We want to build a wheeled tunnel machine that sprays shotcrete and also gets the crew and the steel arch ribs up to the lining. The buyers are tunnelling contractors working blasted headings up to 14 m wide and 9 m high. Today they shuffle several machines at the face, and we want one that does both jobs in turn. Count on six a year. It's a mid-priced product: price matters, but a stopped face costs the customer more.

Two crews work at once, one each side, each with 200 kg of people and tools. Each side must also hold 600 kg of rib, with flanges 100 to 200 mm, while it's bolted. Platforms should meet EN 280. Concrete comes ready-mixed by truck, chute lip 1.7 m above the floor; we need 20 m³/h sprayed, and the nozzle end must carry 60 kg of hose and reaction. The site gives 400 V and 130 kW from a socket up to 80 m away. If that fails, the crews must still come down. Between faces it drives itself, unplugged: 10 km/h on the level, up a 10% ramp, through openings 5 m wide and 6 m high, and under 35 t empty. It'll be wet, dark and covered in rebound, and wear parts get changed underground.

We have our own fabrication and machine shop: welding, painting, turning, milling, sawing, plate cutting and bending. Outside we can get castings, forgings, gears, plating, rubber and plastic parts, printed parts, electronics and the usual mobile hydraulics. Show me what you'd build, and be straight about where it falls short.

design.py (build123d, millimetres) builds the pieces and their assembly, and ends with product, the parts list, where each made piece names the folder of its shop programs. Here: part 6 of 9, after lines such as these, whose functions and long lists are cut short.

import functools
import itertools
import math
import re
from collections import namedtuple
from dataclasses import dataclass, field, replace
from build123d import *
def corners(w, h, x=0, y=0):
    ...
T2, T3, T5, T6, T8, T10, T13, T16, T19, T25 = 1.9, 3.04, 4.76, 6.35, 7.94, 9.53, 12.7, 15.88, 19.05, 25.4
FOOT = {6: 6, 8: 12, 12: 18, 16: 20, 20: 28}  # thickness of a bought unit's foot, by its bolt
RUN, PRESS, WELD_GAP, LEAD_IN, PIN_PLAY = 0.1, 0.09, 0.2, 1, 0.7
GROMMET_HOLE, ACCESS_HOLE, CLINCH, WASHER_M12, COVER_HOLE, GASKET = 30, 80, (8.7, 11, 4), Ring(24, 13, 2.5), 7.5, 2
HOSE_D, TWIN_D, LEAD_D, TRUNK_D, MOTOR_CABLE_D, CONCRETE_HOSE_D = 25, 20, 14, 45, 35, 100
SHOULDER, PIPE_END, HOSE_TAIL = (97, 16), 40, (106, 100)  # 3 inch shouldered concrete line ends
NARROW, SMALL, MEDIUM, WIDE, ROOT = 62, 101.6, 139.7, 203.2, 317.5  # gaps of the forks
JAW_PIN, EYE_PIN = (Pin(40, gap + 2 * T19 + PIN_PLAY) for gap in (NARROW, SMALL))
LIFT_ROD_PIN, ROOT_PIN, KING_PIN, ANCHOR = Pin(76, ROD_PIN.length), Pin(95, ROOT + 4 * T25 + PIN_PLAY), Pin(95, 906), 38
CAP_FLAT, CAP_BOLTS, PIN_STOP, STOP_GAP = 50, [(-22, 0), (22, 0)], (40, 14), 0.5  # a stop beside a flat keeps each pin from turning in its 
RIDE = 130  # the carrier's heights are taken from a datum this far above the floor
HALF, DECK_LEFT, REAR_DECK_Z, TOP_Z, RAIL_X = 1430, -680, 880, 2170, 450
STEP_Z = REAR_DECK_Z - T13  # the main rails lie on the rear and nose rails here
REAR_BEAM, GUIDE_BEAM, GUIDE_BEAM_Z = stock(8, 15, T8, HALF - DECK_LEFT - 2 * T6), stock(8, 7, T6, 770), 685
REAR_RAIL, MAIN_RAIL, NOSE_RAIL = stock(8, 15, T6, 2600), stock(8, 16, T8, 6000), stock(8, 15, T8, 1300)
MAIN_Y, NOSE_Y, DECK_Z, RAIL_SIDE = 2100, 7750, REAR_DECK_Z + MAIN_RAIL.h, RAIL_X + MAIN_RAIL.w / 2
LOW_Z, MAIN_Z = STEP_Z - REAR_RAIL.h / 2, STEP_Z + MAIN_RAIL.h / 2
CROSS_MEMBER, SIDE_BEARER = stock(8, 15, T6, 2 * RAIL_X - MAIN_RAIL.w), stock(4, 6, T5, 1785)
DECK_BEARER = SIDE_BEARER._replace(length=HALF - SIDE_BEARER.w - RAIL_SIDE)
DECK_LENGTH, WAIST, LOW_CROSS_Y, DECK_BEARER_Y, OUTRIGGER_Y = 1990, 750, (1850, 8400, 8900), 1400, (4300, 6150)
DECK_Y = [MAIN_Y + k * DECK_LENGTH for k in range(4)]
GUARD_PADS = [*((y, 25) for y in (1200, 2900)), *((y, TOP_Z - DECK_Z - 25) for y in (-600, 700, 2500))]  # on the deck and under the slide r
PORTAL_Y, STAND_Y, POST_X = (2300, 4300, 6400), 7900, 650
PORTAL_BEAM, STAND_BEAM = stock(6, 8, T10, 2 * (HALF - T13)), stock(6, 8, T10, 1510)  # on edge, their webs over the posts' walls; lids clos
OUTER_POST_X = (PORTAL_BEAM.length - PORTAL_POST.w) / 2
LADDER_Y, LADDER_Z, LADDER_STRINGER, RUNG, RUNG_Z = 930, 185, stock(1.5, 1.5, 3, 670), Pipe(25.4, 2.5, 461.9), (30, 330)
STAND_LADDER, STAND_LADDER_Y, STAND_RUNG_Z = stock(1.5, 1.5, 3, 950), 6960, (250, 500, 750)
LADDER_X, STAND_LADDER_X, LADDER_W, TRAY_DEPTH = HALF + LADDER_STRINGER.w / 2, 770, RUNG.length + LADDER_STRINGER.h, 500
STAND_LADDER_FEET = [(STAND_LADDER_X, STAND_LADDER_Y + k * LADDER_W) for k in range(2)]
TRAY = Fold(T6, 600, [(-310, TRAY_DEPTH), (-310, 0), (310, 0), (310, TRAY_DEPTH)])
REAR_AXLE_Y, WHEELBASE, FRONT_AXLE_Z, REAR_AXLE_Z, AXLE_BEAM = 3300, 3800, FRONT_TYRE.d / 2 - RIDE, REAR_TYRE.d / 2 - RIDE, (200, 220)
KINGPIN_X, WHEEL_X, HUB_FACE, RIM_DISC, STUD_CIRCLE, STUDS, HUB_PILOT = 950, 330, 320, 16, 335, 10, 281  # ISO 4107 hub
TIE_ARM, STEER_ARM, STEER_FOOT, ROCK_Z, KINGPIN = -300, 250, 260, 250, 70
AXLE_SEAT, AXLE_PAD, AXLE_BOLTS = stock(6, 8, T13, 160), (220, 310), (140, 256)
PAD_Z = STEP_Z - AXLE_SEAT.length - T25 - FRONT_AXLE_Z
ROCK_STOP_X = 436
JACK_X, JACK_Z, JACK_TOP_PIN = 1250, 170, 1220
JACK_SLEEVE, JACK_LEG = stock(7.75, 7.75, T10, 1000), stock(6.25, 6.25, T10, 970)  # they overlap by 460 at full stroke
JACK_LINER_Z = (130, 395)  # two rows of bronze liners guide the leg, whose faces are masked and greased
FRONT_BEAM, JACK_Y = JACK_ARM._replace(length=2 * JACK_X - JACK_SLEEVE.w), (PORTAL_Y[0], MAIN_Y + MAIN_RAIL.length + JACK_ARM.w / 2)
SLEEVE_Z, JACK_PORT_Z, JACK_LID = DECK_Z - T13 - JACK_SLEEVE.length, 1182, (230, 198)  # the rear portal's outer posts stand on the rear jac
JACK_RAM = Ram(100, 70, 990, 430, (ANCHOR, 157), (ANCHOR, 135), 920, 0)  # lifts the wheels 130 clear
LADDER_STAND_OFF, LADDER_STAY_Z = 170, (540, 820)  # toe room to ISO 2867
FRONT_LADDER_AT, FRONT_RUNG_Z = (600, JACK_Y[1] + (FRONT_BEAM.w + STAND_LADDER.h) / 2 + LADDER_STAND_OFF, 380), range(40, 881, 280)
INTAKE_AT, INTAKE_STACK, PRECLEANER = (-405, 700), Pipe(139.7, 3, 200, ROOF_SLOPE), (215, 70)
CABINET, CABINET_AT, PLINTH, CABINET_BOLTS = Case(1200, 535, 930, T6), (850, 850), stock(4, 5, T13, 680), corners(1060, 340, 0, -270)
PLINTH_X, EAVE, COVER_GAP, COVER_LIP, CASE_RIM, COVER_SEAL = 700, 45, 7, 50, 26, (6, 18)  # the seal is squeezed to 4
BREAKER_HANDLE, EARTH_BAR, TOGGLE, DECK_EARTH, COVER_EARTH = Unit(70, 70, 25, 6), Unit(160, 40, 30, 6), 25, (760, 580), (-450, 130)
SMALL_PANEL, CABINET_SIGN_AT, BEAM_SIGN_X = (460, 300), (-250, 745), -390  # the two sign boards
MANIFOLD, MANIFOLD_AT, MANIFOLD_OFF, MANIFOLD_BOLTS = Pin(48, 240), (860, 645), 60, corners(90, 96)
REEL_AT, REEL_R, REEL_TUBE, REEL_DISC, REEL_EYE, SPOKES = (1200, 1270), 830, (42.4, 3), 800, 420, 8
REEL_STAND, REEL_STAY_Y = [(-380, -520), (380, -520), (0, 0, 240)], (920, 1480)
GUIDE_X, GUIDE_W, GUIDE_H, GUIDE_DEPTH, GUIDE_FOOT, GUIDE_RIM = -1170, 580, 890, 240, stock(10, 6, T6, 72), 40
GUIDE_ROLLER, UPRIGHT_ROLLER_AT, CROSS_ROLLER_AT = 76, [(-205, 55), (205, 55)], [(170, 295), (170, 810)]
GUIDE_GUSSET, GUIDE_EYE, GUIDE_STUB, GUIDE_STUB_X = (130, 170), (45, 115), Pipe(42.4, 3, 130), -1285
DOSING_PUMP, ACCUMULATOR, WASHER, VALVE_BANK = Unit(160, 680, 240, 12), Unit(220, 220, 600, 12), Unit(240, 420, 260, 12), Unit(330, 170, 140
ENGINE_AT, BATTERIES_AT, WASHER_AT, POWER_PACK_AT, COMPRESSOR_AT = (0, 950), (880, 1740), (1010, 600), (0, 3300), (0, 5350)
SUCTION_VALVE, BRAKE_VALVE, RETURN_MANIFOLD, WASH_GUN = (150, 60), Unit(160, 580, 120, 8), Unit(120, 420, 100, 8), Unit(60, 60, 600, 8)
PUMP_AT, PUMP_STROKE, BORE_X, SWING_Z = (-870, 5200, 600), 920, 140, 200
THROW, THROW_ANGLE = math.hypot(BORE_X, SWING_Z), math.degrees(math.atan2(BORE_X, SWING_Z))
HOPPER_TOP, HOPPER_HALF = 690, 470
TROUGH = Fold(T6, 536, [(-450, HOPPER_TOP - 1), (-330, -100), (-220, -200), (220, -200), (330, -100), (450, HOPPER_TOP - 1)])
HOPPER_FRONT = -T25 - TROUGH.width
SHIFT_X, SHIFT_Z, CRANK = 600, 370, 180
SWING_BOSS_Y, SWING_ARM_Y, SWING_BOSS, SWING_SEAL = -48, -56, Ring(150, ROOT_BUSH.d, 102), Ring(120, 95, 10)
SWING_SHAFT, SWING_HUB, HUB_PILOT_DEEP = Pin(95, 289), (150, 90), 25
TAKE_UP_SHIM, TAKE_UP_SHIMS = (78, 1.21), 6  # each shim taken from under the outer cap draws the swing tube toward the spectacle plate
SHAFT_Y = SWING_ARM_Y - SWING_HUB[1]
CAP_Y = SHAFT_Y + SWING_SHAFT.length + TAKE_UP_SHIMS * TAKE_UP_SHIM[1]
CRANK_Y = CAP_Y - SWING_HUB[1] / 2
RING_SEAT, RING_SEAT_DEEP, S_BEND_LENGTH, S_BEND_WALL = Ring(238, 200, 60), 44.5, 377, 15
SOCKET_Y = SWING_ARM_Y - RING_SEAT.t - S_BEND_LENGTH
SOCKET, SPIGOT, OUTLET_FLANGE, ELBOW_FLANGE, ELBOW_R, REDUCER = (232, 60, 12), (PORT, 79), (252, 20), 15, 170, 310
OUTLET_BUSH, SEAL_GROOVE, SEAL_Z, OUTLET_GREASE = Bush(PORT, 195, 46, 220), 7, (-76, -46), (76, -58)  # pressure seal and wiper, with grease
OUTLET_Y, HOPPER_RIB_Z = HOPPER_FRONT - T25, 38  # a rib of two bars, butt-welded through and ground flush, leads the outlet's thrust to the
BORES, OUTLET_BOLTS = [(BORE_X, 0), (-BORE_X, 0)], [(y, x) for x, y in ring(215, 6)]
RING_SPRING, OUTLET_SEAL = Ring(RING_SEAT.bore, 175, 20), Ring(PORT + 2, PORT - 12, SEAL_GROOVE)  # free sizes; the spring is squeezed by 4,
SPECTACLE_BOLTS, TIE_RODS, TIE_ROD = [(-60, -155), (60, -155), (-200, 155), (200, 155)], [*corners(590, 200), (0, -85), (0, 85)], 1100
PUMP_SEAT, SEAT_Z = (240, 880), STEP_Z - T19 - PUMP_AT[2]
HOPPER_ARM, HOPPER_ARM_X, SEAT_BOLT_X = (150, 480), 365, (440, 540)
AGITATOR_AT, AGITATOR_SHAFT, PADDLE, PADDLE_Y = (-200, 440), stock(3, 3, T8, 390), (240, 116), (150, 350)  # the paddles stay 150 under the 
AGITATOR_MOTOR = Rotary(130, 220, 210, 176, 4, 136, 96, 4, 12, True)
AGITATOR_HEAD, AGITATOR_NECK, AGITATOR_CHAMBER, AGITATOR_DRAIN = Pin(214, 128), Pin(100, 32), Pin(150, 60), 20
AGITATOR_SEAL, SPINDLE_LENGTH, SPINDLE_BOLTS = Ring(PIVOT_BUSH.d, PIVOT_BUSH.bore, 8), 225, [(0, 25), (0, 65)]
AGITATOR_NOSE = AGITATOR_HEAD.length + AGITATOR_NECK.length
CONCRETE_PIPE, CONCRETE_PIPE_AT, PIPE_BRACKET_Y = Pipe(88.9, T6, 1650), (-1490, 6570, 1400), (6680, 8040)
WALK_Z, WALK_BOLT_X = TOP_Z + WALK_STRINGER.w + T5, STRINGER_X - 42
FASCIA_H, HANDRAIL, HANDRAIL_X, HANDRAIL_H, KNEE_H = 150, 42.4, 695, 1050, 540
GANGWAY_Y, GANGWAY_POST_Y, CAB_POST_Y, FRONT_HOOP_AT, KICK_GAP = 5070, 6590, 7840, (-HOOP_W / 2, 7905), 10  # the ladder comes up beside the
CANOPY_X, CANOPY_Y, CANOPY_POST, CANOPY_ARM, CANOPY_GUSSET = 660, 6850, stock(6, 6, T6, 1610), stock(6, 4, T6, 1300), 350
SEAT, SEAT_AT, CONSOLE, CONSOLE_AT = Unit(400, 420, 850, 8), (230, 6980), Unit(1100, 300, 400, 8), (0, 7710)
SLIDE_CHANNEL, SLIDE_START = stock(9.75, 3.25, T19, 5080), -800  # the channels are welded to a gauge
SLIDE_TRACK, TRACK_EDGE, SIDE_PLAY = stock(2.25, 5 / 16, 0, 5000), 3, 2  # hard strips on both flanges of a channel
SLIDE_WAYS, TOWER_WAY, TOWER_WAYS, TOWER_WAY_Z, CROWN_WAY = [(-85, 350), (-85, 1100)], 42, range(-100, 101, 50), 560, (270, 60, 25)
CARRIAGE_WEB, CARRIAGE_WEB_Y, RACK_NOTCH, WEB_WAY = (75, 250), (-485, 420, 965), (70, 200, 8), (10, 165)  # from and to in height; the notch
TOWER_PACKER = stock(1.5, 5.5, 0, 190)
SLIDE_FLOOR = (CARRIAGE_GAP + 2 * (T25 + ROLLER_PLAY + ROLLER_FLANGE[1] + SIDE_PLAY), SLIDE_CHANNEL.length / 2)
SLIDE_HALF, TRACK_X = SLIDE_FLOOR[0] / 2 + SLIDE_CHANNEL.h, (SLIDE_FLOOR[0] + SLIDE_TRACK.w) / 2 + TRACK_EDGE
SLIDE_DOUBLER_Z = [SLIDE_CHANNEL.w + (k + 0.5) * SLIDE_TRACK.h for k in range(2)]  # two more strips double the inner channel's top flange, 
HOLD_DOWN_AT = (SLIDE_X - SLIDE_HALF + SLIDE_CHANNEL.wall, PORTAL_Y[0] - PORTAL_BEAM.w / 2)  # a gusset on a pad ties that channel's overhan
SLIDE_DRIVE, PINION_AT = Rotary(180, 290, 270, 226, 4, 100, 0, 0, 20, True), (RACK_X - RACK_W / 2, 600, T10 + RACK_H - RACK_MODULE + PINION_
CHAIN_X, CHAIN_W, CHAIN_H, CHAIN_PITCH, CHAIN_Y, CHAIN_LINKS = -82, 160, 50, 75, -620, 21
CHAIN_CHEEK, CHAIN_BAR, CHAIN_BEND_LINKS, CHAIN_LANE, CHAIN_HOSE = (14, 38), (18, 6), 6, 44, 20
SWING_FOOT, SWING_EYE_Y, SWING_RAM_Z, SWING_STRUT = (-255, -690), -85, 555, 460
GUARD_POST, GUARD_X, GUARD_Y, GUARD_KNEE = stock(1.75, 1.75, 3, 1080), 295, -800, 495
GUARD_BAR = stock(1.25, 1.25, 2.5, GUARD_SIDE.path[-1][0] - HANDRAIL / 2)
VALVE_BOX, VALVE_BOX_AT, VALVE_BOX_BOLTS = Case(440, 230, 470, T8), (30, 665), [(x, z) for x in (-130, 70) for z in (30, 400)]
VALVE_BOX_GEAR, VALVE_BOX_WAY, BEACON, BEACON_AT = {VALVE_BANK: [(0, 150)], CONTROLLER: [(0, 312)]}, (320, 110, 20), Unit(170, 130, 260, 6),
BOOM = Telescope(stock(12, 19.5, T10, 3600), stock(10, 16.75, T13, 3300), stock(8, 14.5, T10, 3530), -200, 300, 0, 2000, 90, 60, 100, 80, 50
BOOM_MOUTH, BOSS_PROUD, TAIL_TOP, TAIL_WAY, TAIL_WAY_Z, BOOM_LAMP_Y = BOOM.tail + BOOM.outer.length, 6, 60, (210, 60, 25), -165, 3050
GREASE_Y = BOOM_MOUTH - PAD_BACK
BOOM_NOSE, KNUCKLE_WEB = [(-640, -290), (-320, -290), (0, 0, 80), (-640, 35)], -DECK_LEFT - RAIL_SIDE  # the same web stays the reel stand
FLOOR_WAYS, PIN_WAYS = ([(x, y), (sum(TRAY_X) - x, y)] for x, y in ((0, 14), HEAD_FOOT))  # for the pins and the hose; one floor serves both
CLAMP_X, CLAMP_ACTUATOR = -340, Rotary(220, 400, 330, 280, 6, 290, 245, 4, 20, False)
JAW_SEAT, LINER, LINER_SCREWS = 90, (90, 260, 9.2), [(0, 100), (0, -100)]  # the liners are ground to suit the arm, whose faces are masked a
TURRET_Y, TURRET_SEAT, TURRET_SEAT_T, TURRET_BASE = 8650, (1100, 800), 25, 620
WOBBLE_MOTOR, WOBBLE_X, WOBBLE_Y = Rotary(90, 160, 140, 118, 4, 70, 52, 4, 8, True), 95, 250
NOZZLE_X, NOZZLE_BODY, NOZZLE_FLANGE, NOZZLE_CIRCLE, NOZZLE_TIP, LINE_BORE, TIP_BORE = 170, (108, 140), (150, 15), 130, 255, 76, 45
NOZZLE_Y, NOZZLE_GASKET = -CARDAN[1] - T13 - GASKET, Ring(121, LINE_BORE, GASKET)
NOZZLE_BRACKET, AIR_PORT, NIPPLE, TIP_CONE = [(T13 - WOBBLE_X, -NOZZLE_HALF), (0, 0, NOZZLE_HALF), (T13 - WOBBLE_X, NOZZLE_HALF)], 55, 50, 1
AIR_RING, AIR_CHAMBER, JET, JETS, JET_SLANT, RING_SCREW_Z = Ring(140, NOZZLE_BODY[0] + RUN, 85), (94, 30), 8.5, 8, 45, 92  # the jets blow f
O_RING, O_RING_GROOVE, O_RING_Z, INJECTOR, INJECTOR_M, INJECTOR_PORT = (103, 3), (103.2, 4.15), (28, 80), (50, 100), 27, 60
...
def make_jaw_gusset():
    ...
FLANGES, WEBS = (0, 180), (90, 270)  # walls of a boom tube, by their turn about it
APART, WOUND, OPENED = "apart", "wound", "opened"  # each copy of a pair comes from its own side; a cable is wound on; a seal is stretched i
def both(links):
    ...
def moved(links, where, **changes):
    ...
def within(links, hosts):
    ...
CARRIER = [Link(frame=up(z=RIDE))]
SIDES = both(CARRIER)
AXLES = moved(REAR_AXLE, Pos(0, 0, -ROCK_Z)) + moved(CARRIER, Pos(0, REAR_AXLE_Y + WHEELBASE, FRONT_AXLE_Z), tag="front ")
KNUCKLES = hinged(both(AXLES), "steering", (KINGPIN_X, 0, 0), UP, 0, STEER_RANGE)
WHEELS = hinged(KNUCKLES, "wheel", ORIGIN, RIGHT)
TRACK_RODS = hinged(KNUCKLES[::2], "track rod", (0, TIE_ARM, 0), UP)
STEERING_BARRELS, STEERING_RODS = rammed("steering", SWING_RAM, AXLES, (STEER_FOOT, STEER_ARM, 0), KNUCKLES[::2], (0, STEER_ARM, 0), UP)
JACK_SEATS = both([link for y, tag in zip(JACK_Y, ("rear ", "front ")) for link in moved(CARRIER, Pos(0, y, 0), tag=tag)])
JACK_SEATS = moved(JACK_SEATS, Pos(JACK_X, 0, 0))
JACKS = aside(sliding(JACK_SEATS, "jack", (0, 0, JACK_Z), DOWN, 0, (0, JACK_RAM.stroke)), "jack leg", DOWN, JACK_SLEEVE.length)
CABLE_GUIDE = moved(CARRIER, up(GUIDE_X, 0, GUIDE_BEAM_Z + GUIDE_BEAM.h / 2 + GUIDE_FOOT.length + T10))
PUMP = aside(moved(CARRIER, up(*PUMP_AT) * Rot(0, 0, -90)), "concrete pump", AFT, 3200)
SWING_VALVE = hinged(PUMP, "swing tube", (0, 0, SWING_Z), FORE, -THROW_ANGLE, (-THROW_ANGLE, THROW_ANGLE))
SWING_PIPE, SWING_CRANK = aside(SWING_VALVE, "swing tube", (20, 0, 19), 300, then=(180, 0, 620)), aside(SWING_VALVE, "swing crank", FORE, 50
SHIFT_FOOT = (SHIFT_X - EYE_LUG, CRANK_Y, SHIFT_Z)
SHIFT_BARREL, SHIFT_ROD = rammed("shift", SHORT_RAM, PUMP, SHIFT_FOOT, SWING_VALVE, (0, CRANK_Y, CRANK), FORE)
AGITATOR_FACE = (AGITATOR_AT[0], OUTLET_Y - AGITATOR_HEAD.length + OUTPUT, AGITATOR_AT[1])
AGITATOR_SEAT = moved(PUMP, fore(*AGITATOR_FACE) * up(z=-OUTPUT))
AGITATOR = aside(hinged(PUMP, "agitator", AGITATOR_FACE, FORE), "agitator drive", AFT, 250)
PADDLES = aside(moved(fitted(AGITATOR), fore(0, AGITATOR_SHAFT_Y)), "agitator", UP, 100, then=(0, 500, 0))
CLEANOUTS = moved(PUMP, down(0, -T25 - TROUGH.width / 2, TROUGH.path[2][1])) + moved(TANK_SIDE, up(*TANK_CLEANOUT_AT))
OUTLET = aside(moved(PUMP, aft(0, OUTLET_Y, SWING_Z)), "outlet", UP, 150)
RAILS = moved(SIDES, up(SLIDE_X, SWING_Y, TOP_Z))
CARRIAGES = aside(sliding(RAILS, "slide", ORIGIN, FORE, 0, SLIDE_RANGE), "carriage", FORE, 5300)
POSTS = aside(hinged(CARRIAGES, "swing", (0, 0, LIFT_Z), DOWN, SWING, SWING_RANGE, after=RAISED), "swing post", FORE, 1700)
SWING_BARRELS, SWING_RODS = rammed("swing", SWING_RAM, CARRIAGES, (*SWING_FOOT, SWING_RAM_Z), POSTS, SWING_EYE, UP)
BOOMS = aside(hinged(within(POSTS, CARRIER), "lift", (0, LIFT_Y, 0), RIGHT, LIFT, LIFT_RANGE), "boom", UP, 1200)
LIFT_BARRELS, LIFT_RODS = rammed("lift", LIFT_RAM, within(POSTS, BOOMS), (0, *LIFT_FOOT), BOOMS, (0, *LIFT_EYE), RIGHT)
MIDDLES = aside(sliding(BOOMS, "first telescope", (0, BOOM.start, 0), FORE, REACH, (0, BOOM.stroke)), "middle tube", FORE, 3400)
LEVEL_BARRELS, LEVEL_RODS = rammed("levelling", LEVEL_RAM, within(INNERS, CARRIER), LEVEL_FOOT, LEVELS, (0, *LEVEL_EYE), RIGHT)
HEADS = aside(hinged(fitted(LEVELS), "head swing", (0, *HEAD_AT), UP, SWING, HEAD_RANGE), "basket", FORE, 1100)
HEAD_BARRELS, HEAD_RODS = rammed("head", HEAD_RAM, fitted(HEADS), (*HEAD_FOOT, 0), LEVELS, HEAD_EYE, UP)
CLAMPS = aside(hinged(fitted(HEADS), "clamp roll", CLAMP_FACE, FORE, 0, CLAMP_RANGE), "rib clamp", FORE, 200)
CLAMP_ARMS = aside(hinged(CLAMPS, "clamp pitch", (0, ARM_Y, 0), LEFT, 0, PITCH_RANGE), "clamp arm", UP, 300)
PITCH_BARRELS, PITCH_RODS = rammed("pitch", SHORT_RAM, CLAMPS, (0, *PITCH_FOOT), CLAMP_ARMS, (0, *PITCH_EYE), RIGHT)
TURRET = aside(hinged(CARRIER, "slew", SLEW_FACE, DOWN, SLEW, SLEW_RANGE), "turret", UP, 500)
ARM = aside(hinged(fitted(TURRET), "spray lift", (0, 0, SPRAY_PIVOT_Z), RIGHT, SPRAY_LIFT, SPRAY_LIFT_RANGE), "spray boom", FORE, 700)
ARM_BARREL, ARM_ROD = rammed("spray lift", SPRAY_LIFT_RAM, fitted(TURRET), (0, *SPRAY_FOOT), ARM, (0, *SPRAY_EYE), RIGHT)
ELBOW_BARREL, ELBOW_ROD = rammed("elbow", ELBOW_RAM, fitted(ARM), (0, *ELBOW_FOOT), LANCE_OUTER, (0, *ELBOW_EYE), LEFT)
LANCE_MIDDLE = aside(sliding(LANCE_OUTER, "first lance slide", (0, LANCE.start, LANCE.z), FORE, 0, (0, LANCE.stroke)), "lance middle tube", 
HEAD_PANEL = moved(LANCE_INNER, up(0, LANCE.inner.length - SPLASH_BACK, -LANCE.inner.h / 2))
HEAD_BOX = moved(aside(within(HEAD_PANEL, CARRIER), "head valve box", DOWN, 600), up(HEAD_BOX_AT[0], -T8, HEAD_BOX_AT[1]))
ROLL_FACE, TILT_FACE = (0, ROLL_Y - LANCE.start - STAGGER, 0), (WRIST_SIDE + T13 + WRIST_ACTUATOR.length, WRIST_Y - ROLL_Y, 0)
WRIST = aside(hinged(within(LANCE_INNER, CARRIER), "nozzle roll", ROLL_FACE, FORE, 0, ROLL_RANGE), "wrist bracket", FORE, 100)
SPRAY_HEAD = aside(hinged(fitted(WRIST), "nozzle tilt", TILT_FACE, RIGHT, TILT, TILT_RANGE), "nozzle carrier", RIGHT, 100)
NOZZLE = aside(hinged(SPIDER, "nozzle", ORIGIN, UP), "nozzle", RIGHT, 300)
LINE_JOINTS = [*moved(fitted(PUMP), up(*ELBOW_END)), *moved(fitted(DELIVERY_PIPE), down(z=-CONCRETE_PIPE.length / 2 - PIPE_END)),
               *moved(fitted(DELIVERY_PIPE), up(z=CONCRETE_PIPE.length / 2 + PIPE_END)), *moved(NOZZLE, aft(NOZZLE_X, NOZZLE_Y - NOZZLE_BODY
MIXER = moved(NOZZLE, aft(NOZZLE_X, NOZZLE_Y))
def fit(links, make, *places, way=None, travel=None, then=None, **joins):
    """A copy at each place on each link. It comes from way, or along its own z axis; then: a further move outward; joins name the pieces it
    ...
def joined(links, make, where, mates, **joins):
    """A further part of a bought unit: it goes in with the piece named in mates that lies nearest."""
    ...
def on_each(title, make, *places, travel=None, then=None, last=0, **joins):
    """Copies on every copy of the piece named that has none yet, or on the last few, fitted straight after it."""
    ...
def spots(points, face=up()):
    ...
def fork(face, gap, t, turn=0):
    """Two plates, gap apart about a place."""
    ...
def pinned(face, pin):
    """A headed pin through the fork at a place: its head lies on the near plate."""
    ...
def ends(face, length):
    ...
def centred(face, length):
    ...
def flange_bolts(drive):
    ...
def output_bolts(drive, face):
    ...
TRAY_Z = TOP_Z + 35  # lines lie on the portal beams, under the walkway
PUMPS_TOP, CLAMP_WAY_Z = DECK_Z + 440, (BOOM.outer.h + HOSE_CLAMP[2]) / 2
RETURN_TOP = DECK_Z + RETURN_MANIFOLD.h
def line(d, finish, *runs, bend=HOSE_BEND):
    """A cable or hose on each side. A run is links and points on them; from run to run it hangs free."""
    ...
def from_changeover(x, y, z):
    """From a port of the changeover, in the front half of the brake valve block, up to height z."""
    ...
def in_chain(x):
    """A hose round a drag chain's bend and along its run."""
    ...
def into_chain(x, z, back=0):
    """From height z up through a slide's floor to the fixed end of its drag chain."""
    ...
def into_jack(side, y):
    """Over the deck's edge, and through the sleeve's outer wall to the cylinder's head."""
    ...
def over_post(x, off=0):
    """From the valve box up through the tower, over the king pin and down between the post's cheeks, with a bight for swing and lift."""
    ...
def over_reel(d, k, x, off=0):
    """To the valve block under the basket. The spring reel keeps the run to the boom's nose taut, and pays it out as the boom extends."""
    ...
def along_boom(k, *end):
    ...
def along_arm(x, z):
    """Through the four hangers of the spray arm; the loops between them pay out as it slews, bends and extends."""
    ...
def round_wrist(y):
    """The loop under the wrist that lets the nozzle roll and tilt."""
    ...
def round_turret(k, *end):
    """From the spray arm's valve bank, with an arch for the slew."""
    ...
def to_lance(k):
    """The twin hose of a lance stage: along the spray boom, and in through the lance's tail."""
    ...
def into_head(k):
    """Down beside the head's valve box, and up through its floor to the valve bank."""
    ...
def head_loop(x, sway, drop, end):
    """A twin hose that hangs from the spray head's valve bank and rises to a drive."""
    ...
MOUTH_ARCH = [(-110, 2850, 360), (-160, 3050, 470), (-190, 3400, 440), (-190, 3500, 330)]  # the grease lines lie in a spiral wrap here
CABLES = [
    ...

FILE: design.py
    # Chains across the ladder's bay
    *(chain for z in (WALK_Z + KNEE_H, WALK_Z + 930) for chain in line(10, "zinc steel", (CARRIER, (HANDRAIL_X, CANOPY_Y + CANOPY_POST.h / 2, z), (HANDRAIL_X, 7170, z - 30), (HANDRAIL_X, CAB_POST_Y - GUARD_POST.h / 2 - GUARD_BAR.length - HANDRAIL, z)))),
    # Engine air, water and fuel
    *line(110, BLACK, (CARRIER, (*INTAKE_AT, 1940), (*INTAKE_AT, 2299))),
    *line(38, PALE, (CARRIER, (650, -MANIFOLD_OFF, 645), (600, -MANIFOLD_OFF, 630), (250, -200, 30), (-110, -370, 20 - RIDE), (-600, -1010, 220), (-810, -1660, 20 - RIDE), (-895, -2300, 20 - RIDE)), bend=12),
    *line(30, PALE, (CARRIER, (770, -MANIFOLD_OFF, 521), (770, -MANIFOLD_OFF, 430), (640, 60, 420), (590, 330, 450), (590, 2450, 700), (580, 2750, 1080), (580, 4450, 1080), (590, 4600, 790),
                     (290, 4700, 790), (290, 5000, 790), (290, 5000, 735))),  # fills the pump's water box
    *line(30, PALE, (CARRIER, (950, -MANIFOLD_OFF, 521), (950, -MANIFOLD_OFF, 420), (770, 0, 410), (770, 200, 440), (1010, 280, 440), (1010, 410, 440))),
    *line(LEAD_D, BLACK, (CARRIER, (940, 610, 600), (940, 2040, 600), (620, 2300, 600), (620, 2950, 845), (-590, 2950, 845), (-590, 3050, 1000), (-590, 4400, 1000), (-1460, 4400, 1000), (-1460, 4540, 1400), (-1370, 4540, 1400))),
    *line(LEAD_D, BLACK, (CARRIER, (-940, 6800, 1600), (-600, 6800, 1600), (-600, 6800, TRAY_Z), (-600, 2100, TRAY_Z), (-200, 2000, 1500), (-200, 1390, 1500))),
    # Oil: suction, and the feeds of the concrete pump's bank and its accumulator
    *line(90, BLACK, (CARRIER, (900, 4475, 1423), (900, 4350, 1423), (900, 4080, 1740), (620, 3700, 1740), (330, 3700, 1600), (130, 3700, 1600))),
    *line(TRUNK_D, BLACK, (CARRIER, (825, 4535, 1423), (700, 4535, 1423), (520, 4440, 1423), (-350, 4440, 1423), (-350, 1750, 1600), (0, 1750, 1600), (0, 1750, 1400))),
    *line(TRUNK_D, BLACK, (CARRIER, (-80, 3800, PUMPS_TOP), (-80, 3800, TRAY_Z), (-580, 4450, TRAY_Z), (-580, 6000, TRAY_Z), (-580, 6000, 1335), (-855, 6000, 1335))),
    *line(TRUNK_D, BLACK, (CARRIER, (1130, 7035, 1330), (1130, 7765, 1330))),
    *line(30, BLACK, (CARRIER, (-130, 3820, 1600), (-450, 3820, 1600), (-1000, 4120, 1600), (-1000, 4290, 1330), (-1000, 4410, 1330))),
    # Oil: the power pack's boom pump and the engine's service pump both feed the changeover block, and it feeds the rear bank, the front banks and both drag chains
    *line(30, BLACK, (CARRIER, *from_changeover(45, 255, 1650), (-400, 3620, 1650), (-130, 3620, 1650))),
    *line(HOSE_D, BLACK, (CARRIER, (-30, 1815, 1365), (-30, 2000, 1365), (-400, 2120, 1460), (-400, 2700, 1460), (-500, 2780, 1370), (-500, 2880, 1370))),
    *line(30, BLACK, (CARRIER, *from_changeover(-40, 80, 1980), (20, 2330, 1980), (20, 2330, DECK_Z + VALVE_BANK.h))),
    *line(TRUNK_D, BLACK, (CARRIER, *from_changeover(-35, 250, 2100), (600, 3950, 2100), (600, 4130, TRAY_Z), (600, 6920, TRAY_Z), (600, 6920, 1335), (965, 6920, 1335))),
    *(cable for s in (1, -1) for cable in line(30, BLACK, (CARRIER, *from_changeover(40 * s, 170, 1900), *into_chain(s * 1025, 1900, -35)))),
    # Oil: returns from the valve banks, the drag chains and the brake valve to the manifold, and on through cooler and filter
    *line(30, BLACK, (CARRIER, (60, 2415, 1320), (60, 2500, 1320), (540, 2500, 1320), (540, 2940, 1330))),
    *line(TRUNK_D, BLACK, (CARRIER, (-900, 6035, 1335), (-900, 6230, 1335), (-450, 6260, 1400), (-450, 6260, TRAY_Z), (-450, 4450, TRAY_Z), (560, 3310, TRAY_Z), (560, 3310, RETURN_TOP))),
    *line(TRUNK_D, BLACK, (CARRIER, (1000, 6865, 1335), (1000, 6720, 1335), (585, 6720, 1335), (585, 6720, TRAY_Z), (545, 6350, TRAY_Z), (540, 3230, TRAY_Z), (540, 3230, RETURN_TOP))),
    *line(TRUNK_D, BLACK, (CARRIER, (1070, 7035, 1330), (1070, 7765, 1330))),
    *line(30, BLACK, (CARRIER, (1235, 7935, 1360), (1135, 8240, 1500), (-1050, 8240, 1500), (-1050, 8400, 1500)), *along_arm(-45, -60),
          (HEAD_PANEL, (-292, 20, -75), (-330, 200, -75), (-400, 170, -320), *into_head(2))),
    *(cable for s in (1, -1) for cable in line(30, BLACK, (CARRIER, *into_chain(s * 1062, 2030)[::-1], (560, 3020 - 30 * s, 2030), (560, 3020 - 30 * s, RETURN_TOP)))),
    *line(TWIN_D, BLACK, (CARRIER, (-520, 2930, DECK_Z + BRAKE_VALVE.h), (-520, 2930, 2080), (560, 3120, 2080), (560, 3120, RETURN_TOP))),
    *line(TRUNK_D, BLACK, (CARRIER, (595, 2940, 1335), (595, 2780, 1335), (700, 2700, 1650), (960, 2500, 1650), (1040, 2200, 1650), (1230, 2090, 1650), (1230, 1960, 1650))),
    *line(TRUNK_D, BLACK, (CARRIER, (1300, 1960, 1800), (1300, 2030, 1800), (1381, 2170, 1800), (1381, 2450, 1800), (1300, 2900, 1800), (1300, 3500, 1800), (1025, 4400, 1900), (1025, 4620, 2070), (1025, 5225, 2070))),
    # Brakes: from the pedal to the brake valve, and from there by each axle's own pipes to its two knuckles
    *line(TWIN_D, BLACK, (CARRIER, (-22, CONSOLE_AT[1], WALK_Z), (-22, CONSOLE_AT[1], TRAY_Z), (-22, 3700, TRAY_Z), (-520, 3150, TRAY_Z), (-520, 3150, DECK_Z + BRAKE_VALVE.h))),
    *line(LEAD_D, BLACK, (CARRIER, (-620, 2880, 1350), (-680, 2620, 1350), (-680, 2620, 1000), (-680, 2900, 900)), (AXLES[:1], (-660, -220, 0), (-660, -100, 0))),
    *line(LEAD_D, BLACK, (CARRIER, (-590, 2880, 1350), (-640, 2620, 1350), (-640, 2620, 950), (-565, 2800, 950), (-565, 6700, 950), (-660, 6880, FRONT_AXLE_Z), (-660, 7000, FRONT_AXLE_Z))),
    *line(LEAD_D, BLACK, (both(AXLES), (700, -100, 60), (700, -190, 60), (760, -190, 220)), (KNUCKLES, (20, -100, 100), (130, -100, 100))),
    # Oil: carrier and pump
    *(cable for k in (0, 50) for cable in line(40, BLACK, (CARRIER, (60, 1850, 1210 - k), (60, 2045, 1210 - k), (280 - k, 2045, 840), (280 - k, 3450, 840)), (AXLES[:1], (130, 440 - k, 60), (90, 440 - k, 40)))),
    *(cable for k in (0, 50) for cable in line(40, BLACK, (CARRIER, (-60, 1850, 1210 - k), (-60, 2045, 1210 - k), (k - 280, 2045, 840), (k - 280, 3800, 840), (k - 280, 4200, 790), (k - 280, 7520 - k, 790), (-85, 7520 - k, FRONT_AXLE_Z + 50)))),
    *line(TWIN_D, BLACK, (SIDES, (165, 2280, 1330), (300, 2280, 1330), (480, 2150, 1400), (1415, 2150, 1400), *into_jack(1, JACK_Y[0]))),
    *line(TWIN_D, BLACK, (CARRIER, (1270, 7035, 1330), (1370, 7400, 1330), (1370, 7950, 1400), *into_jack(1, JACK_Y[1]))),
    *line(TWIN_D, BLACK, (CARRIER, (1020, 7035, 1330), (880, 7400, 1330), (880, 8100, 1330), (-1100, 8100, 1330), *into_jack(-1, JACK_Y[1]))),
    *line(TWIN_D, BLACK, (CARRIER, (-100, 2245, 1330), (-100, 2030, 1330), (-780, 2030, 1330), (-780, 1354, 1330))),
    *line(TWIN_D, BLACK, (CARRIER, (120, 2245, 1330), (120, 2070, 1330), (1010, 2070, 1200), (1010, 2070, 524), (1010, 800, 524))),
    *line(TWIN_D, BLACK, (CARRIER, (165, 2330, 1330), (400, 2330, 1330), (450, 2500, 1420), (660, 2620, 1420), (660, 2620, 1050), (660, 3900, 1050), (660, 3900, 880), (660, 3790, 880)), (STEERING_BARRELS[:1], (100, 390, 0), (60, 390, 0))),
    *line(TWIN_D, BLACK, (CARRIER, (965, 7000, 1330), (680, 7000, 1420), (680, 7500, 1420), (680, 7500, 1000)), (STEERING_BARRELS[1:], (100, 390, 0), (60, 390, 0))),
    *(cable for k, s in enumerate((1, -1)) for cable in line(30, BLACK, (CARRIER, (-855, 5900 + 35 * k, 1335), (-660, 5900 + 35 * k, 1335), (-660, 5900 + 35 * k, 790), (800 + 100 * k, 5900 + 35 * k, 790),
                                                                         (800 + 100 * k, PUMP_AT[1] + s * BORE_X, 790), (800 + 100 * k, PUMP_AT[1] + s * BORE_X, 660)))),
    *line(TWIN_D, BLACK, (CARRIER, (-855, 5875, 1335), (-640, 5875, 1335), (-640, 5875, 1180), (-765, 5100, 1180)), (SHIFT_BARREL, (0, 200, 90), (0, 200, 38))),
    *line(TWIN_D, BLACK, (CARRIER, (-1185, 5950, 1330), (-1350, 5950, 1330), (-1700, 5880, 1310), (-1700, 5650, 1040), (-1700, 5465, 1040))),
    *line(TWIN_D, BLACK, (CARRIER, (965, 7785, 1340), (-850, 7785, 1340), (-980, 7870, 1400))),
    # Side booms
    *line(HOSE_D, BLACK, (CARRIAGES, (0, -580, 385), (142, -615, 385), (142, -615, 600), (135, -590, 730))),
    *(cable for k in (-1, 0, 1) for cable in in_chain(CHAIN_X + k * CHAIN_LANE)),

    *line(TWIN_D, BLACK, (CARRIAGES, (60, -590, 730), (70, -600, 600), (70, -600, 300), *((WEB_WAY[0], y, WEB_WAY[1]) for y in (-610, PINION_AT[1] - SLIDE_DRIVE.d / 2)))),
    *line(TWIN_D, BLACK, (CARRIAGES, (-85, -563, 730), (-85, -563, 632), (-175, -563, 632)), ([replace(barrel, side=side.side) for barrel, side in zip(SWING_BARRELS, SIDES)], (76, 260, 0), (60, 290, 0))),
    *line(HOSE_D, BLACK, *over_post(TOWER_WAYS[0]), (POSTS, (-100, 200, -200), (-60, 200, -400), (0, 450, -400)), (LIFT_BARRELS, (0, 140, 150), (0, 180, 150))),
    *line(HOSE_D, BLACK, (LIFT_BARRELS, (0, 320, 135), (0, 600, 135), (-135, 950, 75), (-200, 1140, 0), (-108, 1200, 0))),
    *(cable for x in (-10.5, 10.5) for cable in line(TWIN_D, BLACK, *over_post(x), (BOOMS, (x, -230, TAIL_WAY_Z), (x, 80, TAIL_WAY_Z), (x, 180, -116)))),  # one for each telescope stage
    *line(TWIN_D, BLACK, (MIDDLES, (70, 80, -46), (70, 122, 67))),  # from the feed-through to the second stage
    *over_reel(TWIN_D, 0, TOWER_WAYS[1]),
    *over_reel(TWIN_D, 1, TOWER_WAYS[3]),
    *over_reel(LEAD_D, 2, TOWER_WAYS[4] + 8, -8),
    *along_boom(0, *MOUTH_ARCH, (-240, 3480, 200), (-220, GREASE_Y, 170), (-BOOM.outer.w / 2, GREASE_Y, tracks(BOOM.middle, BOOM.middle.h)[0])),  # remote grease lines to the upper mouth pads
    *along_boom(1, *[(x + LEAD_D, y, z) for x, y, z in MOUTH_ARCH], (-110, 3470, 310), (-90, GREASE_Y, 330), (*grease_holes(BOOM.middle, GREASE_Y)[1], BOOM.outer.h / 2)),
    *line(80, "grey plastic", (BOOMS, *MOUTH_ARCH)),
    *along_boom(2, (10, BOOM_LAMP_Y - 10, 265)),
    *line(80, "grey plastic", (HEADS, (150, 320, -185), (260, 280, -200), (570, 100, -570), (830, 14, -130), (*FLOOR_WAYS[1], 130), (*FLOOR_WAYS[1], 400), (770, -70, 558)), bend=3),
    *line(TWIN_D, BLACK, (HEADS, (100, 240, -225), (100, 180, -225)), (LEVEL_BARRELS, (0, 440, -130), (0, 400, -60))),
    *line(TWIN_D, BLACK, (HEADS, (120, 440, -200), (120, 560, -200), (380, 585, -200), (380, 585, -100)), (HEAD_BARRELS, (0, 155, 120), (0, 155, 106))),
    *line(TWIN_D, BLACK, (HEADS, (20, 440, -200), (20, 700, -220), (CLAMP_X, 1050, -220), (CLAMP_X, 1050, -110))),
    *line(TWIN_D, BLACK, (HEADS, (60, 440, -220), (60, 700, -240), (-260, 1000, -260), (-560, 1000, -260), (-600, 1050, -120)), (CLAMP_ARMS, (-260, 0, 150), (-290, 0, 765), (-208, 0, 765))),
    *line(TWIN_D, BLACK, (HEADS, (85, 440, -225), (85, 700, -250), (-260, 950, -290), (-480, 950, -290)), (CLAMPS, (-210, 60, -120), (-190, 120, 150)), (PITCH_BARRELS, (0, 125, 100), (0, 125, 73))),
    # Spray arm
    *line(TWIN_D, BLACK, (CARRIER, (1000, 7935, 1330), (1000, 8030, 1330), (480, 8030, 1330), (480, 8320, 1330), (480, 9120, 963), (120, 9120, 963))),
    *round_turret(1, (TURRET, (205, 0, 500), (310, 220, 330)), (ARM_BARREL, (190, 250, 0), (84, 250, 0))),
    *round_turret(2, (ARM, (250, 100, -60), (115, 450, 0), (115, 1400, 0), (220, 1500, -100)), (ELBOW_BARREL, (-120, 250, 0), (-75, 250, 0))),
    *(cable for k in range(2) for cable in to_lance(k)),
    *line(TWIN_D, BLACK, (LANCE_MIDDLE, (55, 70, -6), (55, 103, 23))),
    *line(TRUNK_D, BLACK, (CARRIER, (1200, 7935, 1335), (1100, 8200, 1400), (-1100, 8200, 1400), (-1100, 8400, 1400)), *along_arm(-40, 35),
          (HEAD_PANEL, (-290, 20, 20), (-330, 250, 20), (-440, 220, -280), *into_head(3))),
    *line(LEAD_D, BLACK, (CARRIER, (1260, 7935, 1335), (1160, 8200, 1440), (-1160, 8200, 1440), (-1160, 8400, 1440)), *along_arm(-5, 75),
          (HEAD_PANEL, (-260, 60, 60), (-300, 160, 60), (-320, 130, -190), *into_head(1))),
    *line(LEAD_D, BLACK, (HEAD_BOX, (BEACON_AT[0], -50, 340), (*BEACON_AT, 340), (*BEACON_AT, VALVE_BOX.h + 60)), (HEAD_PANEL, *((HEAD_LAMP_AT[0], y, HEAD_LAMP_AT[1]) for y in (-50, 0)))),
    *head_loop(220, 30, 1750, (HEAD_PANEL, (200, 260, 96), (70, 260, 96))),
    *head_loop(255, 200, 1620, (WRIST, (0, TILT_FACE[1], -200), (0, TILT_FACE[1], -70))),
    *head_loop(290, 290, 1450, (SPRAY_HEAD, (WOBBLE_X + 30, -100, -150), (WOBBLE_X, 170, -150), (WOBBLE_X, 170, -45))),
    # Concrete, air and accelerator
    *line(CONCRETE_HOSE_D, BLACK, (LINE_JOINTS[:1], (0, 0, HOSE_TAIL[1]), (0, 0, 450), (-560, 90, 450)), (LINE_JOINTS[1:2], (0, 0, 300), (0, 0, HOSE_TAIL[1]))),
    *line(CONCRETE_HOSE_D, PALE, (LINE_JOINTS[2:3], (0, 0, HOSE_TAIL[1]), (0, 0, HOSE_TAIL[1] + 10)), *along_arm(45, 0), round_wrist(0),
          (NOZZLE, (NOZZLE_X, -600, 0), (NOZZLE_X, NOZZLE_Y - NOZZLE_BODY[1] - HOSE_TAIL[1], 0))),
    *line(38, PALE, (CARRIER, (-475, 6100, 1900), (-900, 6100, 1900), (-900, 8400, 1900)), *along_arm(-75, -20), round_wrist(-110),
          (MIXER, (0, 380, 400), (0, 380, AIR_PORT), (0, AIR_RING.d / 2 + INJECTOR[1] + NIPPLE, AIR_PORT))),
    *line(HOSE_D, PALE, (CARRIER, (-550, 7450, 1430), (-1005, 7450, 1430))),
    *line(HOSE_D, PALE, (CARRIER, (-1050, 7700, DECK_Z + 195), (-1050, 7700, 1750), (-1000, 8400, 1750)), *along_arm(-12, -55), round_wrist(110),
          (moved(MIXER, up(0, AIR_RING.d / 2 + INJECTOR_PORT, AIR_PORT)), (190, 0, 250), (190, 0, 0), (INJECTOR[0] / 2 + NIPPLE, 0, 0))),
]


if __name__ == "__main__":
    assembly = Compound(children=[
        # Frame
        *fit(SIDES, make_main_rail, fore(RAIL_X, MAIN_Y, MAIN_Z), way=UP),  # Main rail
        *fit(CARRIER, make_cross_member, *[centred(right(0, y, MAIN_Z), CROSS_MEMBER.length) for y in (*PORTAL_Y, STAND_Y)], way=UP, weld="Main rail"),  # Cross member
        *fit(SIDES, make_rear_rail, fore(RAIL_X, REAR_BEAM.w, LOW_Z), way=RIGHT, weld="Main rail"),  # Rear rail
        *fit(SIDES, make_nose_rail, fore(RAIL_X, NOSE_Y, LOW_Z), way=RIGHT, weld="Main rail"),  # Nose rail
        *fit(CARRIER, make_cross_member, *[centred(right(0, y, LOW_Z), CROSS_MEMBER.length) for y in LOW_CROSS_Y], way=UP, weld="Rear rail, Nose rail"),  # Cross member
        *fit(CARRIER, make_rear_beam, right(DECK_LEFT + T6, REAR_BEAM.w / 2, LOW_Z), way=AFT, weld="Rear rail"),  # Rear beam
        *fit(CARRIER, make_rail_cap, *ends(right(DECK_LEFT + T6 + REAR_BEAM.length / 2, REAR_BEAM.w / 2, LOW_Z), REAR_BEAM.length), weld="Rear beam"),  # Rail cap
        *fit(SIDES, make_rail_cap, aft(RAIL_X, MAIN_Y, MAIN_Z), fore(RAIL_X, NOSE_Y + NOSE_RAIL.length, LOW_Z), weld="Main rail, Nose rail"),  # Rail cap
        *fit(CARRIER, make_guide_beam, left(DECK_LEFT, GUIDE_BEAM.w / 2, GUIDE_BEAM_Z), weld="Rail cap"),  # Guide beam
        *fit(CARRIER, make_guide_stub, down(GUIDE_STUB_X, GUIDE_BEAM.w / 2, GUIDE_BEAM_Z - GUIDE_BEAM.h / 2), weld="Guide beam"),  # Guide stub
        *fit(CARRIER, make_small_panel, aft(BEAM_SIGN_X, 0, LOW_Z), weld="Rear beam"),  # Small panel
        *fit(CARRIER, make_side_bearer, fore(HALF - SIDE_BEARER.w / 2, REAR_BEAM.w, STEP_Z - SIDE_BEARER.h / 2), way=UP, weld="Rear beam"),  # Side bearer
        *fit(CARRIER, make_deck_bearer, right(RAIL_SIDE, DECK_BEARER_Y, STEP_Z - DECK_BEARER.h / 2), way=UP, weld="Rear rail, Side bearer"),  # Deck bearer
        *fit(CARRIER, make_front_beam, centred(right(0, JACK_Y[1], MAIN_Z), FRONT_BEAM.length), way=UP, weld="Main rail, Nose rail"),  # Front beam
        *fit(SIDES, make_jack_arm, right(RAIL_SIDE, JACK_Y[0], MAIN_Z), weld="Main rail"),  # Jack arm
        *fit(JACK_SEATS, make_jack_sleeve, up(z=SLEEVE_Z), way=RIGHT, weld="Jack arm, Front beam"),  # Jack sleeve
        *fit(JACK_SEATS, make_jack_lid, up(z=SLEEVE_Z + JACK_SLEEVE.length), weld="Jack sleeve"),  # Jack lid
        *fit(CARRIER, make_axle_hanger, *fork(aft(0, REAR_AXLE_Y, REAR_AXLE_Z + ROCK_Z), ROOT, T25), way=UP, weld="Main rail"),  # Axle hanger
        *fit(CARRIER, make_pin_collar, *ends(aft(0, REAR_AXLE_Y, REAR_AXLE_Z + ROCK_Z), ROOT + 2 * T25), weld="Axle hanger"),  # Pin collar
        *fit(SIDES, make_tower_packer, centred(fore(ROCK_STOP_X, REAR_AXLE_Y, STEP_Z - TOWER_PACKER.w / 2), TOWER_PACKER.length) * Rot(0, 0, 90), way=DOWN, weld="Main rail"),  # Tower packer
        *fit(SIDES, make_axle_seat, down(RAIL_X, REAR_AXLE_Y + WHEELBASE, STEP_Z), weld="Main rail"),  # Axle seat
        *fit(SIDES, make_axle_plate, down(RAIL_X, REAR_AXLE_Y + WHEELBASE, STEP_Z - AXLE_SEAT.length), weld="Axle seat"),  # Axle plate
        *fit(SIDES, make_pump_seat, down(RAIL_X, PUMP_AT[1], STEP_Z), weld="Main rail"),  # Pump seat
        *fit(CARRIER, make_turret_seat, up(0, TURRET_Y, STEP_Z), weld="Nose rail, Cross member"),  # Turret seat
        *fit(CARRIER, make_rear_deck, up(z=STEP_Z), weld="Rear beam, Rear rail, Side bearer"),  # Rear deck
        *fit(CARRIER, make_waist_deck, up(0, DECK_Y[0], DECK_Z - T13), weld="Main rail"),  # Waist deck
        *fit(CARRIER, make_middle_deck, up(0, DECK_Y[1], DECK_Z - T13), weld="Main rail"),  # Middle deck
        *fit(CARRIER, make_front_deck, up(0, DECK_Y[2], DECK_Z - T13), weld="Main rail"),  # Front deck
        *fit(SIDES, make_deck_bearer, *[right(RAIL_SIDE, y, DECK_Z - T13 - DECK_BEARER.h / 2) for y in OUTRIGGER_Y], weld="Main rail, Middle deck, Front deck"),  # Deck bearer
        *fit(CARRIER, make_washer_tray, centred(aft(*WASHER_AT, STEP_Z - TRAY_DEPTH), TRAY.width), way=DOWN, weld="Rear deck"),  # Washer tray
        *fit(SIDES, make_portal_post, *[up(POST_X, y, DECK_Z) for y in (*PORTAL_Y, STAND_Y)], weld="Waist deck, Middle deck, Front deck"),  # Portal post
        *fit(SIDES, make_portal_post, *[up(OUTER_POST_X, y, DECK_Z) for y in PORTAL_Y[1:]], weld="Middle deck, Front deck"),  # Portal post
        *fit(SIDES, make_portal_post, up(JACK_X, PORTAL_Y[0], DECK_Z), weld="Jack lid"),  # Portal post
        *fit(SIDES, make_fender_cheek, right(WAIST - T5, REAR_AXLE_Y, DECK_Z), way=UP, weld="Waist deck"),  # Fender cheek
        *fit(SIDES, make_fender, right(WAIST, REAR_AXLE_Y, DECK_Z), way=UP, weld="Fender cheek"),  # Fender
        *fit(CARRIER, make_portal_beam, *[centred(right(0, y, TOP_Z - PORTAL_BEAM.h / 2), PORTAL_BEAM.length) for y in PORTAL_Y], way=UP, weld="Portal post"),  # Portal beam
        *fit(CARRIER, make_stand_beam, centred(right(0, STAND_Y, TOP_Z - STAND_BEAM.h / 2), STAND_BEAM.length), way=UP, weld="Portal post"),  # Stand beam
        *fit(SIDES, make_jack_lid, *[right(HALF - T13, y, TOP_Z - JACK_LID[0] / 2) * Rot(0, 0, 90) for y in PORTAL_Y], weld="Portal beam, Portal post"),  # Jack lid
        *fit(RAILS, make_slide_floor, *[up(0, SLIDE_START + k * SLIDE_FLOOR[1]) for k in range(2)], weld="Portal beam"),  # Slide floor
        *fit(RAILS, make_slide_channel, *[fore(s * SLIDE_HALF, SLIDE_START, SLIDE_CHANNEL.w / 2) * Rot(0, 0, -90 * s) for s in (1, -1)], way=UP, weld="Portal beam, Slide floor"),  # Slide channel
        *fit(RAILS, make_slide_track, *[fore(s * TRACK_X, SLIDE_START, z + SLIDE_TRACK.h / 2) for s in (1, -1) for z in (SLIDE_CHANNEL.wall, SLIDE_CHANNEL.w - SLIDE_CHANNEL.wall - SLIDE_TRACK.h)], way=AFT, weld="Slide channel"),  # Slide track
        *fit(RAILS, make_slide_tie, aft(0, SLIDE_START), weld="Slide channel, Slide floor"),  # Slide tie
        *fit(RAILS, make_slide_track, *[fore(SLIDE_CHANNEL.h / 2 - SLIDE_HALF, SLIDE_START, z) for z in SLIDE_DOUBLER_Z], way=UP, weld="Slide channel, Slide track"),  # Slide track
        *fit(SIDES, make_jack_lid, aft(*HOLD_DOWN_AT, TOP_Z - JACK_LID[1] / 2), weld="Portal beam, Slide channel, Slide floor"),  # Jack lid
        *fit(SIDES, make_jaw_gusset, centred(left(HOLD_DOWN_AT[0], HOLD_DOWN_AT[1] - T13, TOP_Z), T19), way=AFT, weld="Jack lid, Slide channel"),  # Jaw gusset
        *fit(CARRIER, make_mounting_pad, *[right(HALF - T13, REAR_AXLE_Y + y, DECK_Z + z) * Rot(0, 0, 90) for y, z in GUARD_PADS], weld="Middle deck, Front deck, Slide channel"),  # Mounting pad
        *fit(CARRIER, make_step_stringer, *[up(LADDER_X, LADDER_Y + k * LADDER_W, LADDER_Z) for k in range(2)], way=RIGHT, weld="Side bearer"),  # Step stringer
        *fit(CARRIER, make_rung, *[fore(LADDER_X, LADDER_Y + LADDER_STRINGER.h / 2, LADDER_Z + z) for z in RUNG_Z], way=RIGHT, weld="Step stringer"),  # Rung
        *fit(CARRIER, make_handrail_foot, *spots(STAND_LADDER_FEET, up(z=DECK_Z)), weld="Front deck"),  # Handrail foot
        *fit(CARRIER, make_ladder_stringer, *spots(STAND_LADDER_FEET, up(z=DECK_Z + T6)), weld="Handrail foot"),  # Ladder stringer
        *fit(CARRIER, make_rung, *[fore(STAND_LADDER_X, STAND_LADDER_Y + STAND_LADDER.h / 2, DECK_Z + z) for z in STAND_RUNG_Z], way=RIGHT, weld="Ladder stringer"),  # Rung
        *fit(CARRIER, make_mounting_pad, *[Pos(*FRONT_LADDER_AT) * centred(right(k * LADDER_W, -(STAND_LADDER.h + LADDER_STAND_OFF) / 2, z), T13) * Rot(0, 0, 90) for k in range(2) for z in LADDER_STAY_Z], way=FORE, weld="Front beam"),  # Mounting pad
        *fit(CARRIER, make_ladder_stringer, *[Pos(*FRONT_LADDER_AT) * up(k * LADDER_W) for k in range(2)], way=FORE, weld="Mounting pad"),  # Ladder stringer
        *fit(CARRIER, make_rung, *[Pos(*FRONT_LADDER_AT) * right(STAND_LADDER.w / 2, 0, z) for z in FRONT_RUNG_Z], way=FORE, weld="Ladder stringer"),  # Rung
        *on_each("Ladder stringer", make_tube_plug, up(z=STAND_LADDER.length), press="Ladder stringer"),  # Tube plug
        *fit(CARRIER, make_plinth, *[right(PLINTH_X, CABINET_AT[1] + x, REAR_DECK_Z + PLINTH.h / 2) for x, _ in CABINET_BOLTS[:2]], way=UP, weld="Rear deck"),  # Plinth
        *fit(CARRIER, make_pipe_bracket, *[aft(CONCRETE_PIPE_AT[0], y, CONCRETE_PIPE_AT[2]) for y in PIPE_BRACKET_Y], way=LEFT, weld="Front deck"),  # Pipe bracket
        *fit(CARRIER, make_earth_stud, up(*DECK_EARTH, REAR_DECK_Z), weld="Rear deck"),  # Earth stud
        *fit(CARRIER, make_knuckle_web, *[aft(DECK_LEFT + KNUCKLE_WEB / 2, y, STEP_Z - SMALL / 2) * Rot(0, 0, 90) for y in REEL_STAY_Y], way=LEFT, weld="Rear rail, Rear deck"),  # Knuckle web
        *fit(CARRIER, make_reel_stand, left(DECK_LEFT, *REEL_AT), weld="Rear deck, Knuckle web"),  # Reel stand
        *fit(CARRIER, make_guide_foot, up(GUIDE_X, GUIDE_BEAM.w / 2, GUIDE_BEAM_Z + GUIDE_BEAM.h / 2), weld="Guide beam"),  # Guide foot
        *fit(CABLE_GUIDE, make_guide_plate, up(z=-T10), weld="Guide foot"),  # Guide plate
        *fit(CABLE_GUIDE, make_guide_side, *fork(right(), GUIDE_W, T10), way=UP, weld="Guide plate"),  # Guide side
        *fit(CABLE_GUIDE, make_guide_plate, up(z=GUIDE_H), weld="Guide side"),  # Guide plate
        *fit(CABLE_GUIDE, make_guide_sill, aft(), weld="Guide side"),  # Guide sill
        *fit(CABLE_GUIDE, make_upright_roller, *spots(UPRIGHT_ROLLER_AT), way=FORE, travel=GUIDE_DEPTH),  # Upright roller
        *fit(CABLE_GUIDE, make_cross_roller, *spots(CROSS_ROLLER_AT, right(-GUIDE_W / 2)), way=FORE, travel=GUIDE_DEPTH),  # Cross roller
        # Running gear
        *fit(AXLES, make_axle_beam, way=DOWN),  # Axle beam
        *joined(KNUCKLES, make_steering_knuckle, up(), "Axle beam"),  # Steering knuckle
        *joined(WHEELS, make_wheel_hub, right(), "Axle beam"),  # Wheel hub
        *joined(TRACK_RODS, make_track_rod, Rot(0, 0, 90) * Rot(0, 90, 0), "Axle beam"),  # Track rod
        *fit(CARRIER, make_root_pin, aft(0, REAR_AXLE_Y, REAR_AXLE_Z + ROCK_Z), travel=600),  # Root pin
        *on_each("Root pin", make_root_pin_cap, *ends(up(), ROOT_PIN.length), travel=450),  # Root pin cap
        *on_each("Root pin cap", make_bolt_m16x40, *spots(CAP_BOLTS, up(z=T13)), travel=450),  # Bolt M16x40
        *fit(both(AXLES[1:]), make_bolt_m20x50, *spots(corners(*AXLE_BOLTS), down(RAIL_X, 0, PAD_Z - FOOT[20]))),  # Bolt M20x50
        *fit(STEERING_BARRELS, make_swing_cylinder_barrel, way=UP),  # Swing cylinder barrel
        *joined(STEERING_RODS, make_swing_cylinder_rod, up(), "Swing cylinder barrel"),  # Swing cylinder rod
        *fit(AXLES, make_eye_pin, pinned(down(STEER_FOOT, STEER_ARM), EYE_PIN)),  # Eye pin
        *fit(KNUCKLES[::2], make_eye_pin, pinned(up(0, STEER_ARM), EYE_PIN)),  # Eye pin
        *fit(KNUCKLES, make_eye_pin, pinned(up(0, TIE_ARM), EYE_PIN)),  # Eye pin
        *fit(WHEELS, make_wheel_rim, right(WHEEL_X)),  # Wheel rim
        *joined(WHEELS[:2], make_rear_tyre, right(WHEEL_X), "Wheel rim"),  # Rear tyre
        *joined(WHEELS[2:], make_tyre, right(WHEEL_X), "Wheel rim"),  # Tyre
        *fit(JACK_SEATS, make_jaw_liner, *[Rot(0, 0, a) * aft(0, JACK_SLEEVE.h / 2 - JACK_SLEEVE.wall, SLEEVE_Z + z) for z in JACK_LINER_Z[::-1] for a in FLANGES + WEBS], way=DOWN),  # Jaw liner
        *on_each("Jaw liner", make_screw_m6x16, *spots(LINER_SCREWS, down(z=-JACK_SLEEVE.wall))),  # Screw M6x16
        *fit(JACKS, make_clamp_foot),  # Clamp foot
        *fit(JACKS, make_jack_leg, up(z=T25), weld="Clamp foot"),  # Jack leg
        *fit(within(JACK_SEATS, JACKS), make_jack_cylinder_barrel, right(0, 0, JACK_TOP_PIN) * Rot(0, 0, 180), way=UP),  # Jack cylinder barrel
        *joined(JACKS, make_jack_cylinder_rod, right(0, 0, JACK_TOP_PIN - JACK_RAM.closed - JACK_Z) * Rot(0, 0, 180), "Jack cylinder barrel"),  # Jack cylinder rod
        *fit(JACKS, make_jack_foot_pin, fore(0, 0, JACK_TOP_PIN - JACK_RAM.closed - JACK_Z)),  # Jack foot pin
        *fit(JACK_SEATS, make_jack_top_pin, aft(0, 0, JACK_TOP_PIN)),  # Jack top pin
        *fit(JACK_SEATS, make_grommet, right(JACK_SLEEVE.w / 2, 0, JACK_PORT_Z), press="Jack sleeve"),  # Grommet
        # Concrete pump
        *fit(PUMP, make_hopper_back, aft()),  # Hopper back
        *fit(PUMP, make_swing_boss, fore(0, SWING_BOSS_Y, SWING_Z), weld="Hopper back"),  # Swing boss
        *fit(PUMP, make_cylinder_collar, *spots(BORES, fore()), weld="Hopper back"),  # Cylinder collar
        *fit(both(PUMP), make_hopper_arm, up(HOPPER_ARM_X, 0, SEAT_Z - T25), way=FORE, weld="Hopper back"),  # Hopper arm
        *fit(PUMP, make_axle_seat, fore(SHIFT_X + AXLE_SEAT.w / 2, 0, SHIFT_Z), weld="Hopper back"),  # Axle seat
        *fit(PUMP, make_eye_lug, *fork(aft(*SHIFT_FOOT), NARROW, T19, 90), way=UP, weld="Axle seat"),  # Eye lug
        *fit(PUMP, make_hopper_trough, aft(0, -T25), weld="Hopper back"),  # Hopper trough
        *fit(PUMP, make_hopper_front, aft(0, HOPPER_FRONT), weld="Hopper trough"),  # Hopper front

        *fit(AGITATOR_SEAT, make_agitator_housing, way=DOWN, weld="Hopper front"),  # Agitator housing
        *fit(PUMP, make_swing_strut, *[up(x, OUTLET_Y - SMALL / 2, HOPPER_RIB_Z) for x in (-SWING_STRUT, 0)], way=AFT, weld="Hopper front, Swing strut"),  # Swing strut
        *fit(CLEANOUTS[:1], make_cleanout_flange, weld="Hopper trough"),  # Cleanout flange
        *fit(PUMP, make_hopper_rim, up(0, -T25 - TROUGH.width / 2, HOPPER_TOP), weld="Hopper back, Hopper trough, Hopper front"),  # Hopper rim
        *fit(PUMP, make_root_bush, fore(0, SWING_BOSS_Y + SWING_BOSS.t, SWING_Z), press="Swing boss"),  # Root bush
        *fit(PUMP, make_shaft_seal, *[aft(0, SWING_BOSS_Y + LEAD_IN + k * SWING_SEAL.t, SWING_Z) for k in (2, 1)], travel=40, press="Swing boss"),  # Shaft seal
        *fit(PUMP, make_grease_nipple, fore(0, SWING_BOSS_Y, SWING_Z) * SWING_NIPPLE),  # Grease nipple
        *fit(AGITATOR_SEAT, make_pivot_bush, up(z=AGITATOR_CHAMBER.length) * Rot(0, 180, 0), travel=AGITATOR_NOSE, press="Agitator housing"),  # Pivot bush
        *fit(AGITATOR_SEAT, make_agitator_seal, *[up(z=AGITATOR_NOSE - LEAD_IN - k * AGITATOR_SEAL.t) for k in (2, 1)], travel=40, press="Agitator housing"),  # Agitator seal
        *fit(AGITATOR_SEAT, make_grease_nipple, AGITATOR_NIPPLE),  # Grease nipple
        *fit(PUMP, make_spectacle_plate, aft(0, -T25), travel=100),  # Spectacle plate
        *fit(PUMP, make_bolt_m12x40, *spots(SPECTACLE_BOLTS, fore())),  # Bolt M12x40
        *fit(SWING_PIPE, make_ring_seat, aft(0, SWING_ARM_Y, -THROW)),  # Ring seat
        *fit(SWING_PIPE, make_swing_arm, *fork(aft(0, SWING_ARM_Y - RING_SEAT.t / 2), RING_SEAT.t - 2 * T25, T25), way=APART, weld="Ring seat"),  # Swing arm
        *fit(SWING_PIPE, make_swing_hub, aft(0, SWING_ARM_Y), weld="Swing arm"),  # Swing hub
        *fit(SWING_PIPE, make_swing_tube, aft(0, SWING_ARM_Y - RING_SEAT.t, -THROW), weld="Ring seat"),  # Swing tube
        *fit(SWING_PIPE, make_swing_socket, aft(0, SOCKET_Y), weld="Swing tube"),  # Swing socket
        *fit(SWING_PIPE, make_outlet_bush, aft(0, SOCKET_Y - SOCKET[1]), press="Swing socket"),  # Outlet bush
        *fit(SWING_PIPE, make_ring_spring, fore(0, SWING_ARM_Y - RING_SEAT_DEEP, -THROW), travel=RING_SEAT.t),  # Ring spring
        *fit(SWING_PIPE, make_cutting_ring, aft(0, -T25 - T19, -THROW), way=FORE),  # Cutting ring
        *fit(SWING_VALVE, make_swing_shaft, aft(0, SHAFT_Y + SWING_SHAFT.length / 2), way=FORE),  # Swing shaft
        *fit(SWING_VALVE, make_root_pin_cap, aft(0, SHAFT_Y), way=UP, travel=300),  # Root pin cap
        *on_each("Root pin cap", make_bolt_m16x40, *spots(CAP_BOLTS, up(z=T13)), travel=42, then=(0, 0, 300)),  # Bolt M16x40
        *fit(SWING_CRANK, make_swing_hub, fore(0, CAP_Y - SWING_HUB[1]) * Rot(0, 0, 180)),  # Swing hub
        *fit(SWING_CRANK, make_swing_crank, *fork(aft(0, CRANK_Y), NARROW, T19), way=APART, travel=50, weld="Swing hub"),  # Swing crank
        *fit(SWING_VALVE, make_take_up_shim, *[fore(0, SHAFT_Y + SWING_SHAFT.length + k * TAKE_UP_SHIM[1]) for k in range(TAKE_UP_SHIMS)], travel=20),  # Take up shim
        *fit(SWING_VALVE, make_root_pin_cap, fore(0, CAP_Y)),  # Root pin cap
        *fit(SHIFT_BARREL, make_short_cylinder_barrel, way=UP),  # Short cylinder barrel
        *joined(SHIFT_ROD, make_short_cylinder_rod, up(), "Short cylinder barrel"),  # Short cylinder rod
        *fit(PUMP, make_jaw_pin, pinned(fore(*SHIFT_FOOT), JAW_PIN)),  # Jaw pin
        *fit(SWING_VALVE, make_jaw_pin, pinned(fore(0, CRANK_Y, CRANK), JAW_PIN)),  # Jaw pin
        *fit(OUTLET, make_pump_outlet),  # Pump outlet
        *fit(OUTLET, make_outlet_seal, *[centred(up(z=z + SEAL_GROOVE / 2), OUTLET_SEAL.t) for z in SEAL_Z], way=OPENED),  # Outlet seal
        *fit(OUTLET, make_grease_nipple, OUTLET_NIPPLE),  # Grease nipple
        *fit(within(PUMP, AGITATOR), make_agitator_motor_case, fore(*AGITATOR_FACE)),  # Agitator motor case
        *joined(AGITATOR, make_agitator_motor_output, fore(), "Agitator motor case"),  # Agitator motor output
        *fit(AGITATOR, make_agitator_spindle, fore()),  # Agitator spindle
        *fit(AGITATOR, make_bolt_m12x30, *output_bolts(AGITATOR_MOTOR, fore(0, T13))),  # Bolt M12x30
        *fit(PUMP, make_bolt_m12x40, *[fore(*AGITATOR_FACE) * bolt for bolt in flange_bolts(AGITATOR_MOTOR)]),  # Bolt M12x40
        *fit(PUMP, make_outlet_gasket, aft(0, OUTLET_Y - OUTLET_FLANGE[1], SWING_Z)),  # Outlet gasket
        *fit(PUMP, make_outlet_elbow, aft(0, OUTLET_Y - OUTLET_FLANGE[1] - GASKET, SWING_Z)),  # Outlet elbow
        *fit(PADDLES, make_agitator_shaft),  # Agitator shaft
        *fit(PADDLES, make_paddle, *[up(z=y) * Rot(0, 0, 90 * k) for k, y in enumerate(PADDLE_Y)], travel=AGITATOR_SHAFT.length, weld="Agitator shaft"),  # Paddle
